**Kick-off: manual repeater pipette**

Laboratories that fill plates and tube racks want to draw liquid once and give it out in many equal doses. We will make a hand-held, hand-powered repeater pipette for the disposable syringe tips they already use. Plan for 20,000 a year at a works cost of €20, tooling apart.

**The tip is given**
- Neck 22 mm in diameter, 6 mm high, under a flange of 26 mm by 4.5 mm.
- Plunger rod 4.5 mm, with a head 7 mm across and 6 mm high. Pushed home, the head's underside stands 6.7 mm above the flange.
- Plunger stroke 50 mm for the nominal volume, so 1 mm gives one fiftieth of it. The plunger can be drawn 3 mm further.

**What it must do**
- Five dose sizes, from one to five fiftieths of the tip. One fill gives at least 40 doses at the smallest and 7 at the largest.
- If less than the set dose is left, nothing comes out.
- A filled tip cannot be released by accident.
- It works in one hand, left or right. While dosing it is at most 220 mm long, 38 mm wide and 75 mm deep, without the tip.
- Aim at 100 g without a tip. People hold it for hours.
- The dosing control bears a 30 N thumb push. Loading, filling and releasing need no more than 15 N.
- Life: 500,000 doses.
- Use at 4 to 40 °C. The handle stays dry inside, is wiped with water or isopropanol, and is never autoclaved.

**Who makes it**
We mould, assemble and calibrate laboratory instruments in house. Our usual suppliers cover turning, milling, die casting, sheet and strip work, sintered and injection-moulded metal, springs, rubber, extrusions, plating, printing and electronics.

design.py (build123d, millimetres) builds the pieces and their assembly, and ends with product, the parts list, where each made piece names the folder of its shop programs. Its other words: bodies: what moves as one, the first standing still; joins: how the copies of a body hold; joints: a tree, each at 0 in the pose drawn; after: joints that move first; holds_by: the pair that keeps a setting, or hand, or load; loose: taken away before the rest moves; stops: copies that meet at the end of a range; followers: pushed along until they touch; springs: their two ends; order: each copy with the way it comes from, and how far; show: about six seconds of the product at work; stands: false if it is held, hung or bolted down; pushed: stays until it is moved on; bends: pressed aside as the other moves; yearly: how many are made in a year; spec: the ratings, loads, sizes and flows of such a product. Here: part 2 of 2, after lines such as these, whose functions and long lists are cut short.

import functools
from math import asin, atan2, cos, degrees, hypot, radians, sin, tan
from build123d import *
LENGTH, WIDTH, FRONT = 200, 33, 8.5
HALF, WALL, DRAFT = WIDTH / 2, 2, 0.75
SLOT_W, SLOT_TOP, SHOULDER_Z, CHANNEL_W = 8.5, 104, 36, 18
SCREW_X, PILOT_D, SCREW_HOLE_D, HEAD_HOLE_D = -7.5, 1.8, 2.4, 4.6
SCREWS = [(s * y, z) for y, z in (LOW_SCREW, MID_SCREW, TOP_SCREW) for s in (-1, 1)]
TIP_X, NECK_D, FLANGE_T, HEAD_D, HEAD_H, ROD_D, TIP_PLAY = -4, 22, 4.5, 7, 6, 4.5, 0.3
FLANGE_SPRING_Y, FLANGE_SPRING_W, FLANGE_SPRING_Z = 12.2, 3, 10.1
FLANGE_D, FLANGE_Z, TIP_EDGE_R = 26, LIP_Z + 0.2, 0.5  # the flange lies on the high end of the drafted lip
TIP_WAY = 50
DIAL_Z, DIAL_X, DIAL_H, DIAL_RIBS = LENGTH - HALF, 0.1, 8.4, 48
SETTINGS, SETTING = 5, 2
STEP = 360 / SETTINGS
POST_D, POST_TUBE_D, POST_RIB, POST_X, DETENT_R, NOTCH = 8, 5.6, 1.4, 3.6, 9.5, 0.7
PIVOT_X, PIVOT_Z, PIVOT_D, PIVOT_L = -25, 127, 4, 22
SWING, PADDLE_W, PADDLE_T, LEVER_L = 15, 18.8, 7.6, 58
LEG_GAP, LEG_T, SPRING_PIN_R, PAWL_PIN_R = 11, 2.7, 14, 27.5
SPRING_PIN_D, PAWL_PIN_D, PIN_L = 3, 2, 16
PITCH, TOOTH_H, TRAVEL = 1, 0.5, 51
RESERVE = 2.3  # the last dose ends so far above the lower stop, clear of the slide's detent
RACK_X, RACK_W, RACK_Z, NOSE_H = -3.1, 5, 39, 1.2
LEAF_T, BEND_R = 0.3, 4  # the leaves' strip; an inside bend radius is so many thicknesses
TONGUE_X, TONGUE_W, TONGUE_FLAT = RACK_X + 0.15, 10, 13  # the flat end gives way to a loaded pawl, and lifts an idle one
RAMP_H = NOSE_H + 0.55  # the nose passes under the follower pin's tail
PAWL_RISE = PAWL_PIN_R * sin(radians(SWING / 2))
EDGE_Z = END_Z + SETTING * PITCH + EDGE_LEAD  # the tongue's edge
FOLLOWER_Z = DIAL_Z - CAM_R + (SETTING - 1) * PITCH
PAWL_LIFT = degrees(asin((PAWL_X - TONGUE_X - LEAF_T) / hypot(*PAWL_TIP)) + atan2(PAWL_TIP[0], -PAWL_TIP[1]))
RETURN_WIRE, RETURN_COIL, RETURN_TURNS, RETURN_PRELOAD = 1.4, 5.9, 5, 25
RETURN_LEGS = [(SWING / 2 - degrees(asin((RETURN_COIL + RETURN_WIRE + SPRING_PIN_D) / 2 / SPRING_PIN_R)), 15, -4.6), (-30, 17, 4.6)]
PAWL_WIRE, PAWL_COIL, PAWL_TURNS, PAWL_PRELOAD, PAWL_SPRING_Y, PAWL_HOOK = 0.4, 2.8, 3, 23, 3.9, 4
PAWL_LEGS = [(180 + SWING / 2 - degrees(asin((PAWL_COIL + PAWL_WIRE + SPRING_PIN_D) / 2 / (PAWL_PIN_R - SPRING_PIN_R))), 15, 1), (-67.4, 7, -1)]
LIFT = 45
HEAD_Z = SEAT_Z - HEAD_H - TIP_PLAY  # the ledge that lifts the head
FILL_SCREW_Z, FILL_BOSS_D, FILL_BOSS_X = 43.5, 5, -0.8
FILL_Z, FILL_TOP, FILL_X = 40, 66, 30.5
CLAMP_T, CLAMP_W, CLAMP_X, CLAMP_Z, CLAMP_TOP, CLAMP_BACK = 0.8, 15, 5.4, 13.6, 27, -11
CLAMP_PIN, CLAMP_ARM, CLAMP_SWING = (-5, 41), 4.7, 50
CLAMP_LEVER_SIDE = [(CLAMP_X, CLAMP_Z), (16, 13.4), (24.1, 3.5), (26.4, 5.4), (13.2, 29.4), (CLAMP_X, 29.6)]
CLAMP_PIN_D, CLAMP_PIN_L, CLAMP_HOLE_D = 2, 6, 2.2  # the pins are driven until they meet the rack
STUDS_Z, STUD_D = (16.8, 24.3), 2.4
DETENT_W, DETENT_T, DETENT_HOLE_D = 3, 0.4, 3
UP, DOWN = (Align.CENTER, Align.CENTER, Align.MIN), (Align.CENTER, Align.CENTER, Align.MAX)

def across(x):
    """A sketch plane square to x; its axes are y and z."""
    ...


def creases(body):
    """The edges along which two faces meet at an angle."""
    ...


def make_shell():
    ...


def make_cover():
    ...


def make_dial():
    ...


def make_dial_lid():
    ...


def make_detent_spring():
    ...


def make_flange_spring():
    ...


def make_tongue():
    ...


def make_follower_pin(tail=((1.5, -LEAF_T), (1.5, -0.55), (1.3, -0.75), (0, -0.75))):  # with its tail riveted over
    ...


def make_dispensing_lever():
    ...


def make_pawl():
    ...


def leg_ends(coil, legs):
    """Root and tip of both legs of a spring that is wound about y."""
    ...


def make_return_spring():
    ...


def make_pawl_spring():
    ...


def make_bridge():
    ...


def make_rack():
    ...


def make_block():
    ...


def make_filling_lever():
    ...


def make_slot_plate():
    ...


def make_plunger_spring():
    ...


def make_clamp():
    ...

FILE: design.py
def make_clamp_lever(staked=True):
    top = CLAMP_LEVER_SIDE[-1][1]
    with BuildPart() as lever:
        with BuildSketch(Plane.XZ) as side:
            Polygon(*CLAMP_LEVER_SIDE, align=None)
            fillet([side.vertices().sort_by_distance(p)[0] for p in CLAMP_LEVER_SIDE[1::3]], 2)
        extrude(amount=HALF, both=True)
        with BuildSketch():
            Polygon((CLAMP_X, 0.25 - SLOT_W / 2), (27, -3), (27, 3), (CLAMP_X, SLOT_W / 2 - 0.25), align=None)
        extrude(amount=top, mode=Mode.INTERSECT)
        fillet([e for e in creases(lever) if e.center().X > CLAMP_X + 1], 0.5)
        with BuildSketch(across(CLAMP_X)):  # cored from behind
            with Locations((0, sum(STUDS_Z) / 2)):
                Rectangle(4.6, 4.4)
        extrude(amount=9, taper=2, mode=Mode.SUBTRACT)
        with BuildSketch(across(CLAMP_X)):
            with Locations((0, top - 2.6)):
                Rectangle(4.6, 2)
        extrude(amount=5.5, taper=2, mode=Mode.SUBTRACT)
        with Locations(across(CLAMP_X)), Locations(*[(0, z) for z in STUDS_Z]):  # studs
            Cylinder(STUD_D / 2, CLAMP_T + (0 if staked else 1.8), align=DOWN)
            if staked:
                with Locations((0, 0, -CLAMP_T)):
                    Cylinder(0.75 * STUD_D, 0.8, align=DOWN)
    return lever.part


def make_dispenser_tip():  # the end that goes into the foot: neck, flange, and the rod and head of the plunger, pushed home
    steps = [(NECK_D, 0, FLANGE_Z), (FLANGE_D, FLANGE_Z, FLANGE_Z + FLANGE_T), (ROD_D, FLANGE_Z + FLANGE_T, HEAD_Z), (HEAD_D, HEAD_Z, HEAD_Z + HEAD_H)]
    with BuildPart() as tip:
        for d, low, high in steps:
            with Locations((0, 0, low)):
                Cylinder(d / 2, high - low, align=UP)
            if d in (FLANGE_D, HEAD_D):
                fillet(tip.edges().sort_by(Axis.Z)[-1], TIP_EDGE_R)
    return tip.part


def make_screw(d, length, head_d, head_h):
    with BuildPart() as screw:
        with BuildSketch(Plane.XZ) as half:
            Polygon((0, -length), (0.1 * d, -length), (d / 2, 0.8 * d - length), (d / 2, 0), (head_d / 2, 0), (head_d / 2, head_h), (0, head_h), align=None)
            fillet(half.vertices().sort_by_distance((head_d, head_h, 0))[0], 0.45 * head_h)
        revolve(axis=Axis.Z)
        with BuildSketch(Plane.XY.offset(head_h)):
            Rectangle(d, d / 4)
            Rectangle(d / 4, d)
        extrude(amount=-head_h / 2, mode=Mode.SUBTRACT)
    return screw.part


def make_dowel(d, length):  # a knurl is drawn plain
    with BuildPart() as pin:
        Cylinder(d / 2, length, align=UP)
        chamfer(pin.edges().filter_by(GeomType.CIRCLE), d / 10)
    return pin.part


def make_clamp_pin():  # its grooves are left out
    with BuildPart() as pin:
        with BuildSketch(Plane.XZ):
            with BuildLine():
                TangentArc((0, 1.2), (1.75, 0), tangent=(1, 0))
                Polyline((1.75, 0), (1, 0), (1, 0.6 - CLAMP_PIN_L), (0.75, -CLAMP_PIN_L), (0, -CLAMP_PIN_L), (0, 1.2))
            make_face()
        revolve(axis=Axis.Z)
    return pin.part


def on_lever(r):
    """The place at radius r on the resting lever."""
    return Vector(PIVOT_X + r * cos(radians(SWING / 2)), 0, PIVOT_Z + r * sin(radians(SWING / 2)))


def doses(level, *advances):
    """In each stroke the pawl runs along the tongue, drives the rack down, and skips back."""
    moves = []
    for advance in advances:
        level -= advance
        catch = SWING / 2 + degrees(asin((PAWL_RISE - advance) / PAWL_PIN_R))
        moves += [{"move": {"dispense": catch}, "seconds": 0.15, "steady": True}, {"move": {"dispense": SWING, "fill": level}, "seconds": 0.4, "steady": True},
                  {"move": {"dispense": 0}, "seconds": 0.3}]
    return moves


if __name__ == "__main__":
    dial_face, raised = Location(Plane((DIAL_X, 0, DIAL_Z), (0, 1, 0), (1, 0, 0))), Pos(0, 0, LIFT)
    from_back, along_y = Rot(0, -90, 0), Rot(90, 0, 0)
    screw, flange_spring, clamp_pin = make_screw(2.2, 13, 4.2, 1.83), make_flange_spring(), make_clamp_pin()
    assembly = Compound(children=[
        Location() * make_shell(),  # Shell-1
        Location() * make_cover(),  # Cover-1
        Location() * make_bridge(),  # Bridge-1
        *[Pos(SCREW_X, y, z) * from_back * screw for y, z in SCREWS],  # Screw
        *[Pos(0, s * FLANGE_SPRING_Y, 0) * flange_spring for s in (-1, 1)],  # Flange spring
        dial_face * make_dial(),  # Dial-1
        dial_face * Pos(0, 0, DIAL_H) * make_dial_lid(),  # Dial lid-1
        dial_face * Pos(0, 0, POST_X - DIAL_X) * make_detent_spring(),  # Detent spring-1
        dial_face * Pos(0, 0, POST_X - DIAL_X + DETENT_T) * make_screw(2.9, 9.5, 5.5, 2.41),  # Dial screw-1
        Pos(TONGUE_X, 0, EDGE_Z) * make_tongue(),  # Tongue-1
        Pos(TONGUE_X + RAMP_H + LEAF_T, 0, FOLLOWER_Z) * Rot(0, 90, 0) * make_follower_pin(),  # Follower pin-1
        Pos(on_lever(0)) * Rot(0, -SWING / 2, 0) * make_dispensing_lever(),  # Dispensing lever-1
        Pos(on_lever(0) + (0, PIVOT_L / 2, 0)) * along_y * make_dowel(PIVOT_D, PIVOT_L),  # Pivot pin-1
        Pos(on_lever(SPRING_PIN_R) + (0, PIN_L / 2, 0)) * along_y * make_dowel(SPRING_PIN_D, PIN_L),  # Spring pin-1
        Pos(on_lever(PAWL_PIN_R) + (0, PIN_L / 2, 0)) * along_y * make_dowel(PAWL_PIN_D, PIN_L),  # Pawl pin-1
        Pos(on_lever(0)) * make_return_spring(),  # Return spring-1
        Pos(on_lever(PAWL_PIN_R)) * Rot(0, PAWL_LIFT, 0) * make_pawl(),  # Pawl-1
        Pos(on_lever(PAWL_PIN_R) + (0, PAWL_SPRING_Y, 0)) * make_pawl_spring(),  # Pawl spring-1
        raised * make_block(),  # Block-1
        raised * make_rack(),  # Rack-1
        raised * make_filling_lever(),  # Filling lever-1
        raised * make_slot_plate(),  # Slot plate-1
        raised * make_plunger_spring(),  # Plunger spring-1
        raised * Pos(RACK_X - RACK_W, 0, FILL_SCREW_Z) * from_back * screw,  # Screw-7
        raised * make_clamp(),  # Clamp-1
        raised * make_clamp_lever(),  # Clamp lever-1
        *[raised * Pos(CLAMP_PIN[0], s * (RACK_W / 2 + CLAMP_PIN_L - 0.02), CLAMP_PIN[1]) * Rot(-90 * s, 0, 0) * clamp_pin for s in (-1, 1)],  # Clamp pin
        Pos(TIP_X + TIP_WAY, 0, 0) * make_dispenser_tip(),  # Dispenser tip-1
    ])

BLACK, STRIP = "#16171b plastic", "stainless spring steel 301"
MADE = [("Shell", "ABS", "#d8d2bc plastic"), ("Cover", "ABS", BLACK), ("Bridge", "acetal (POM)", BLACK), ("Dial", "acetal (POM)", BLACK), ("Dial lid", "acetal (POM)", BLACK),
        ("Dispensing lever", "PA6-GF30", BLACK), ("Filling lever", "PA6-GF30", BLACK), ("Clamp lever", "PA6-GF30", BLACK), ("Block", "acetal (POM)", BLACK),
        ("Rack", "stainless steel 420", "stainless steel"), ("Pawl", "stainless steel 420", "stainless steel"), ("Follower pin", "stainless steel 304", "stainless steel")]
SPRINGY = ["Tongue", "Slot plate", "Detent spring", "Plunger spring", "Flange spring", "Clamp", "Return spring", "Pawl spring"]
pieces = {name: {"folder": name.lower().replace(" ", "_"), "material": material, "finish": finish}
          for name, material, finish in MADE + [(name, STRIP, "stainless steel") for name in SPRINGY]}
for name in SPRINGY[:-2]:
    pieces[name]["flexible"] = True
for name in ("Follower pin", "Clamp lever"):
    pieces[name]["set"] = True
for name, size in (("Screw", "TAPPING 2.2x13"), ("Dial screw", "TAPPING 2.9x9.5"), ("Pivot pin", "ISO2338 4x22"),
                   ("Spring pin", "knurled pin 3 x 16, straight knurl at one end, stainless"), ("Pawl pin", "knurled pin 2 x 16, straight knurl at one end, stainless, hardened"),
                   ("Clamp pin", "grooved pin 2 x 6, round head, stainless, ISO 8746")):
    pieces[name] = {"bought": size, "material": "stainless steel 304", "finish": "stainless steel"}
pieces["Pawl pin"]["material"] = "stainless steel 420"
pieces["Dispenser tip"] = {"bought": "dispenser tip, its upper end", "material": "PP", "finish": "clear", "prop": True}

FRONTWARD, BACKWARD, SIDEWAYS, DOWNWARD = [1, 0, 0], [-1, 0, 0], [0, 1, 0], [0, 0, -1]
LOWEST, HIGHEST, SEATED = -LIFT, TRAVEL - LIFT, -TIP_WAY
RETURN_TIPS = [on_lever(0) + tip for root, tip in leg_ends(RETURN_COIL, RETURN_LEGS)]
PAWL_TIPS = [on_lever(PAWL_PIN_R) + (0, PAWL_SPRING_Y, 0) + tip for root, tip in leg_ends(PAWL_COIL, PAWL_LEGS)]
ON_FILLING_LEVER, ON_CLAMP_LEVER, ON_TIP = [FILL_X - 6, 0, LIFT + FILL_TOP - 1], [23, 0, LIFT + 9], [TIP_X + TIP_WAY + NECK_D / 2, 0, FLANGE_Z / 2]
BRAKE, JAWS = ["Slot plate-1", "Cover-1"], ["Clamp-1", "Block-1"]
TIP_SPRINGS = [[spring, "Dispenser tip-1"] for spring in ("Flange spring-1", "Flange spring-2", "Plunger spring-1")]
product = {
    "name": "Manual repeater pipette",
    "yearly": 20000,
    "pieces": pieces,
    "stands": False,
    "bodies": {
        "frame": ["Shell-1", "Cover-1"],
        "dial": ["Dial-1", "Dial lid-1"],
        "tongue": ["Tongue-1", "Follower pin-1"],
        "lever": ["Dispensing lever-1", "Spring pin-1", "Pawl pin-1"],
        "pawl": ["Pawl-1"],
        "slide": ["Block-1", "Rack-1", "Filling lever-1", "Slot plate-1", "Plunger spring-1", "Screw-7", "Clamp pin-1", "Clamp pin-2"],
        "clamp": ["Clamp-1", "Clamp lever-1"],
        "tip": ["Dispenser tip-1"]},
    "joins": [["Dial lid-1", "Dial-1", "snap"], ["Follower pin-1", "Tongue-1", "stake"], ["Clamp lever-1", "Clamp-1", "stake"],
              ["Spring pin-1", "Dispensing lever-1", "press"], ["Pawl pin-1", "Dispensing lever-1", "press"],
              ["Clamp pin-1", "Block-1", "press"], ["Clamp pin-2", "Block-1", "press"],
              ["Flange spring-1", "Shell-1", "clamp"], ["Flange spring-2", "Shell-1", "clamp"]],
    "joints": [
        {"name": "dial", "type": "hinge", "on": "frame", "moves": "dial", "at": [DIAL_X, 0, DIAL_Z], "axis": BACKWARD, "holds_by": ["Detent spring-1", "Dial-1"]},
        {"name": "tongue", "type": "slide", "on": "frame", "moves": "tongue", "at": [TONGUE_X, 0, FOLLOWER_Z], "axis": [0, 0, 1], "range": [(1 - SETTING) * PITCH, (SETTINGS - SETTING) * PITCH]},
        {"name": "dispense", "type": "hinge", "on": "frame", "moves": "lever", "at": on_lever(0), "axis": SIDEWAYS, "range": [0, SWING]},
        {"name": "pawl", "type": "hinge", "on": "lever", "moves": "pawl", "at": on_lever(PAWL_PIN_R), "axis": SIDEWAYS, "range": [-SWING - 1, 2]},
        {"name": "fill", "type": "slide", "on": "frame", "moves": "slide", "at": [TIP_X, 0, LIFT + FILL_Z], "axis": [0, 0, 1], "range": [LOWEST, HIGHEST], "holds_by": BRAKE},
        {"name": "clamp", "type": "hinge", "on": "slide", "moves": "clamp", "at": [CLAMP_PIN[0], 0, LIFT + CLAMP_PIN[1]], "axis": [0, -1, 0], "range": [0, CLAMP_SWING], "after": {"fill": LOWEST},
         "holds_by": JAWS},
        {"name": "tip", "type": "slide", "on": "frame", "moves": "tip", "at": [TIP_X, 0, FLANGE_Z], "axis": FRONTWARD, "range": [SEATED, 2 * TIP_WAY], "loose": True,
         "after": {"fill": LOWEST, "clamp": CLAMP_SWING}}],
    "stops": [{"joint": "dispense", "at": 0, "between": ["Dispensing lever-1", "Cover-1"]}, {"joint": "dispense", "at": SWING, "between": ["Dispensing lever-1", "Cover-1"]},
              {"joint": "fill", "at": LOWEST, "between": ["Block-1", "Shell-1"]}, {"joint": "fill", "at": HIGHEST, "between": ["Block-1", "Shell-1"]},
              {"joint": "clamp", "at": 0, "between": ["Clamp-1", "Block-1"]}, {"joint": "clamp", "at": CLAMP_SWING, "between": ["Clamp-1", "Cover-1"]},
              {"joint": "tip", "at": SEATED, "between": ["Dispenser tip-1", "Shell-1"]}],
    "followers": [{"joint": "tongue", "between": ["Follower pin-1", "Dial-1"], "pushed": True},
                  {"joint": "pawl", "between": ["Pawl-1", "Tongue-1", "Rack-1"], "toward": 1}],
    "bends": [["Tongue-1", "Rack-1"], ["Detent spring-1", "Dial-1"], JAWS, BRAKE, *TIP_SPRINGS],
    "springs": [{"copy": "Return spring-1", "from": ["frame", RETURN_TIPS[1]], "to": ["lever", RETURN_TIPS[0]]},
                {"copy": "Pawl spring-1", "from": ["lever", PAWL_TIPS[0]], "to": ["pawl", PAWL_TIPS[1] - (0, PAWL_HOOK / 2, 0)]}],
    "order": [
        {"put": ["Cover-1"]},
        {"group": "lever", "steps": [{"put": ["Dispensing lever-1"]}, {"put": ["Pawl-1"], "from": DOWNWARD, "travel": 20}, {"put": ["Pawl spring-1"], "from": DOWNWARD, "travel": 20},
                                     {"put": ["Pawl pin-1"], "from": SIDEWAYS, "travel": 20}, {"put": ["Spring pin-1"], "from": SIDEWAYS, "travel": 20},
                                     {"put": ["Return spring-1"], "from": DOWNWARD, "travel": 20}]},
        {"group": "drive", "steps": [{"put": ["Bridge-1"]}, {"put": ["@lever"], "from": [0, 0, 1], "travel": 40}, {"put": ["Pivot pin-1"], "from": SIDEWAYS, "travel": 25}]},
        {"put": ["@drive"], "path": [[-3, 0, -0.16], on_lever(0) - on_lever(45)]},
        {"group": "tongue", "steps": [{"put": ["Tongue-1"]}, {"put": ["Follower pin-1"], "from": FRONTWARD, "travel": 10}]},
        {"put": ["@tongue"], "from": [0, 0, 1], "travel": 70},
        {"put": ["Slot plate-1"], "path": [[0, 0, -58], [-35, 0, 0]]},
        {"group": "clamp", "steps": [{"put": ["Clamp-1"]}, {"put": ["Clamp lever-1"], "from": FRONTWARD, "travel": 10}]},
        {"group": "slide", "steps": [{"put": ["Block-1"]}, {"put": ["Rack-1"], "from": BACKWARD, "travel": 15}, {"put": ["Plunger spring-1"], "from": FRONTWARD, "travel": 20},
                                     {"put": ["@clamp"], "from": FRONTWARD, "travel": 25}, {"put": ["Clamp pin-1"], "from": [0, -1, 0], "travel": 10}, {"put": ["Clamp pin-2"], "from": SIDEWAYS, "travel": 10}]},
        {"put": ["@slide"], "path": [[-1.3, 0, 0], [0, 0, -70], [-45, 0, 0]]},
        {"put": ["Filling lever-1"], "from": FRONTWARD, "travel": 35},
        {"put": ["Screw-7"], "from": BACKWARD, "travel": 25},
        {"group": "shell", "steps": [{"put": ["Shell-1"]}, {"put": ["Flange spring-1", "Flange spring-2"], "from": FRONTWARD, "travel": 25}]},
        {"put": ["@shell"], "from": BACKWARD, "travel": 45},
        {"put": [f"Screw-{k + 1}" for k in range(len(SCREWS))], "from": BACKWARD, "travel": 35},
        {"put": ["Dial-1"], "from": FRONTWARD, "travel": 20},
        {"put": ["Detent spring-1"], "from": FRONTWARD, "travel": 20},
        {"put": ["Dial screw-1"], "from": FRONTWARD, "travel": 20},
        {"put": ["Dial lid-1"], "from": FRONTWARD, "travel": 20},
        {"put": ["Dispenser tip-1"], "from": FRONTWARD, "travel": 30}],
    "show": [{"move": {"fill": LOWEST}, "seconds": 0.8}, {"move": {"clamp": CLAMP_SWING}, "seconds": 0.5}, {"move": {"tip": SEATED}, "seconds": 0.6}, {"move": {"tip": 0}, "seconds": 0.5},
             {"move": {"clamp": 0}, "seconds": 0.5}, {"move": {"fill": HIGHEST}, "seconds": 1},
             *doses(HIGHEST, SETTING * PITCH - RESERVE % PITCH), {"move": {"dial": (SETTINGS - SETTING) * STEP}, "seconds": 0.8},
             *doses(HIGHEST - SETTING * PITCH + RESERVE % PITCH, SETTINGS * PITCH, SETTINGS * PITCH)],
    "spec": {
        "size": [67, WIDTH, LENGTH], "grams": 100, "range_c": [4, 40], "wetted": [], "meets": ["water", "isopropanol"], "mates": [],
        "loads": [{"joint": "dispense", "newtons": 30}],
        "acts": [
            {"act": "lower the filling lever", "joint": "fill", "from": 0, "to": LOWEST, "grip": "Filling lever-1", "at": ON_FILLING_LEVER, "hold": "Shell-1",
             "by": [BRAKE], "curve": [[0, 3], [-1, 2.5], [LOWEST + 1.5, 2.5], [LOWEST + 0.5, 0], [LOWEST, 0]], "source": "worked"},
            {"act": "open the clamp", "joint": "clamp", "from": 0, "to": CLAMP_SWING, "grip": "Clamp lever-1", "at": ON_CLAMP_LEVER, "hold": "Shell-1",
             "by": [JAWS], "curve": [[0, 2], [2, 2], [4, 7], [6, 3], [CLAMP_SWING - 8, 1], [CLAMP_SWING - 4, 0], [CLAMP_SWING, 0]], "source": "worked"},
            {"act": "push the tip in sideways", "joint": "tip", "from": 0, "to": SEATED, "grip": "Dispenser tip-1", "at": ON_TIP, "hold": "Shell-1",
             "by": TIP_SPRINGS, "curve": [[0, 0], [SEATED + 11.5, 0], [SEATED + 10.5, 9.5], [SEATED + 9.5, 7], [SEATED + 5.5, 7.5], [SEATED + 4, 9.5], [SEATED, 9]], "source": "worked"},
            {"act": "shut the clamp", "joint": "clamp", "from": CLAMP_SWING, "to": 0, "grip": "Clamp lever-1", "at": ON_CLAMP_LEVER, "hold": "Shell-1",
             "by": [JAWS, "the plunger's head between the jaws"], "curve": [[CLAMP_SWING, 0], [CLAMP_SWING - 4, 1.5], [30, 2], [18, 3], [14, 4.5], [6, 5.5], [0, 5.7]], "source": "worked"},
            {"act": "knob detent", "joint": "dial", "from": 0, "to": STEP, "grip": "Dial-1", "at": [DIAL_X + DIAL_H / 2, -HALF, DIAL_Z], "hold": "Shell-1",
             "by": [["Detent spring-1", "Dial-1"]], "curve": [[0, 18], [2, 25], [8, 15], [STEP - 8, 15], [STEP - 2, -2], [STEP, 0]], "source": "worked"},
            {"act": "fill", "joint": "fill", "from": LOWEST, "to": HIGHEST, "grip": "Filling lever-1", "at": [FILL_X - 6, 0, LIFT + FILL_TOP - 5.3], "hold": "Shell-1",
             "by": [BRAKE, "suction", "the plunger's lip in the tip"], "curve": [[LOWEST, 10], [LOWEST + 0.5, 13], [LOWEST + 2, 6.5], [HIGHEST, 6.5]], "source": "worked"},
            {"act": "dispense a step", "joint": "dispense", "from": 0, "to": SWING, "grip": "Dispensing lever-1", "at": on_lever(LEVER_L - 7) + (0, 0, 2.5), "hold": "Shell-1",
             "by": ["Return spring-1", "Pawl spring-1", "back pressure", "the plunger's lip in the tip"], "curve": [[0, 3], [10.5, 4.4], [11, 11], [SWING, 12]], "source": "worked"},
            {"act": "empty", "joint": "fill", "from": HIGHEST, "to": LOWEST, "grip": "Filling lever-1", "at": ON_FILLING_LEVER, "hold": "Shell-1",
             "by": [BRAKE, "back pressure", "the plunger's lip in the tip"], "curve": [[HIGHEST, 8], [HIGHEST - 1, 6], [LOWEST + 1.5, 6], [LOWEST + 0.5, 3.5], [LOWEST, 4]], "source": "worked"},
            {"act": "pull the tip out sideways", "joint": "tip", "from": SEATED, "to": 0, "grip": "Dispenser tip-1", "at": ON_TIP, "hold": "Shell-1",
             "by": TIP_SPRINGS, "curve": [[SEATED, 9], [SEATED + 3, 9], [SEATED + 4, 7.5], [SEATED + 9.5, 7], [SEATED + 11, -1], [SEATED + 11.5, 0], [0, 0]], "source": "worked"}]},
}
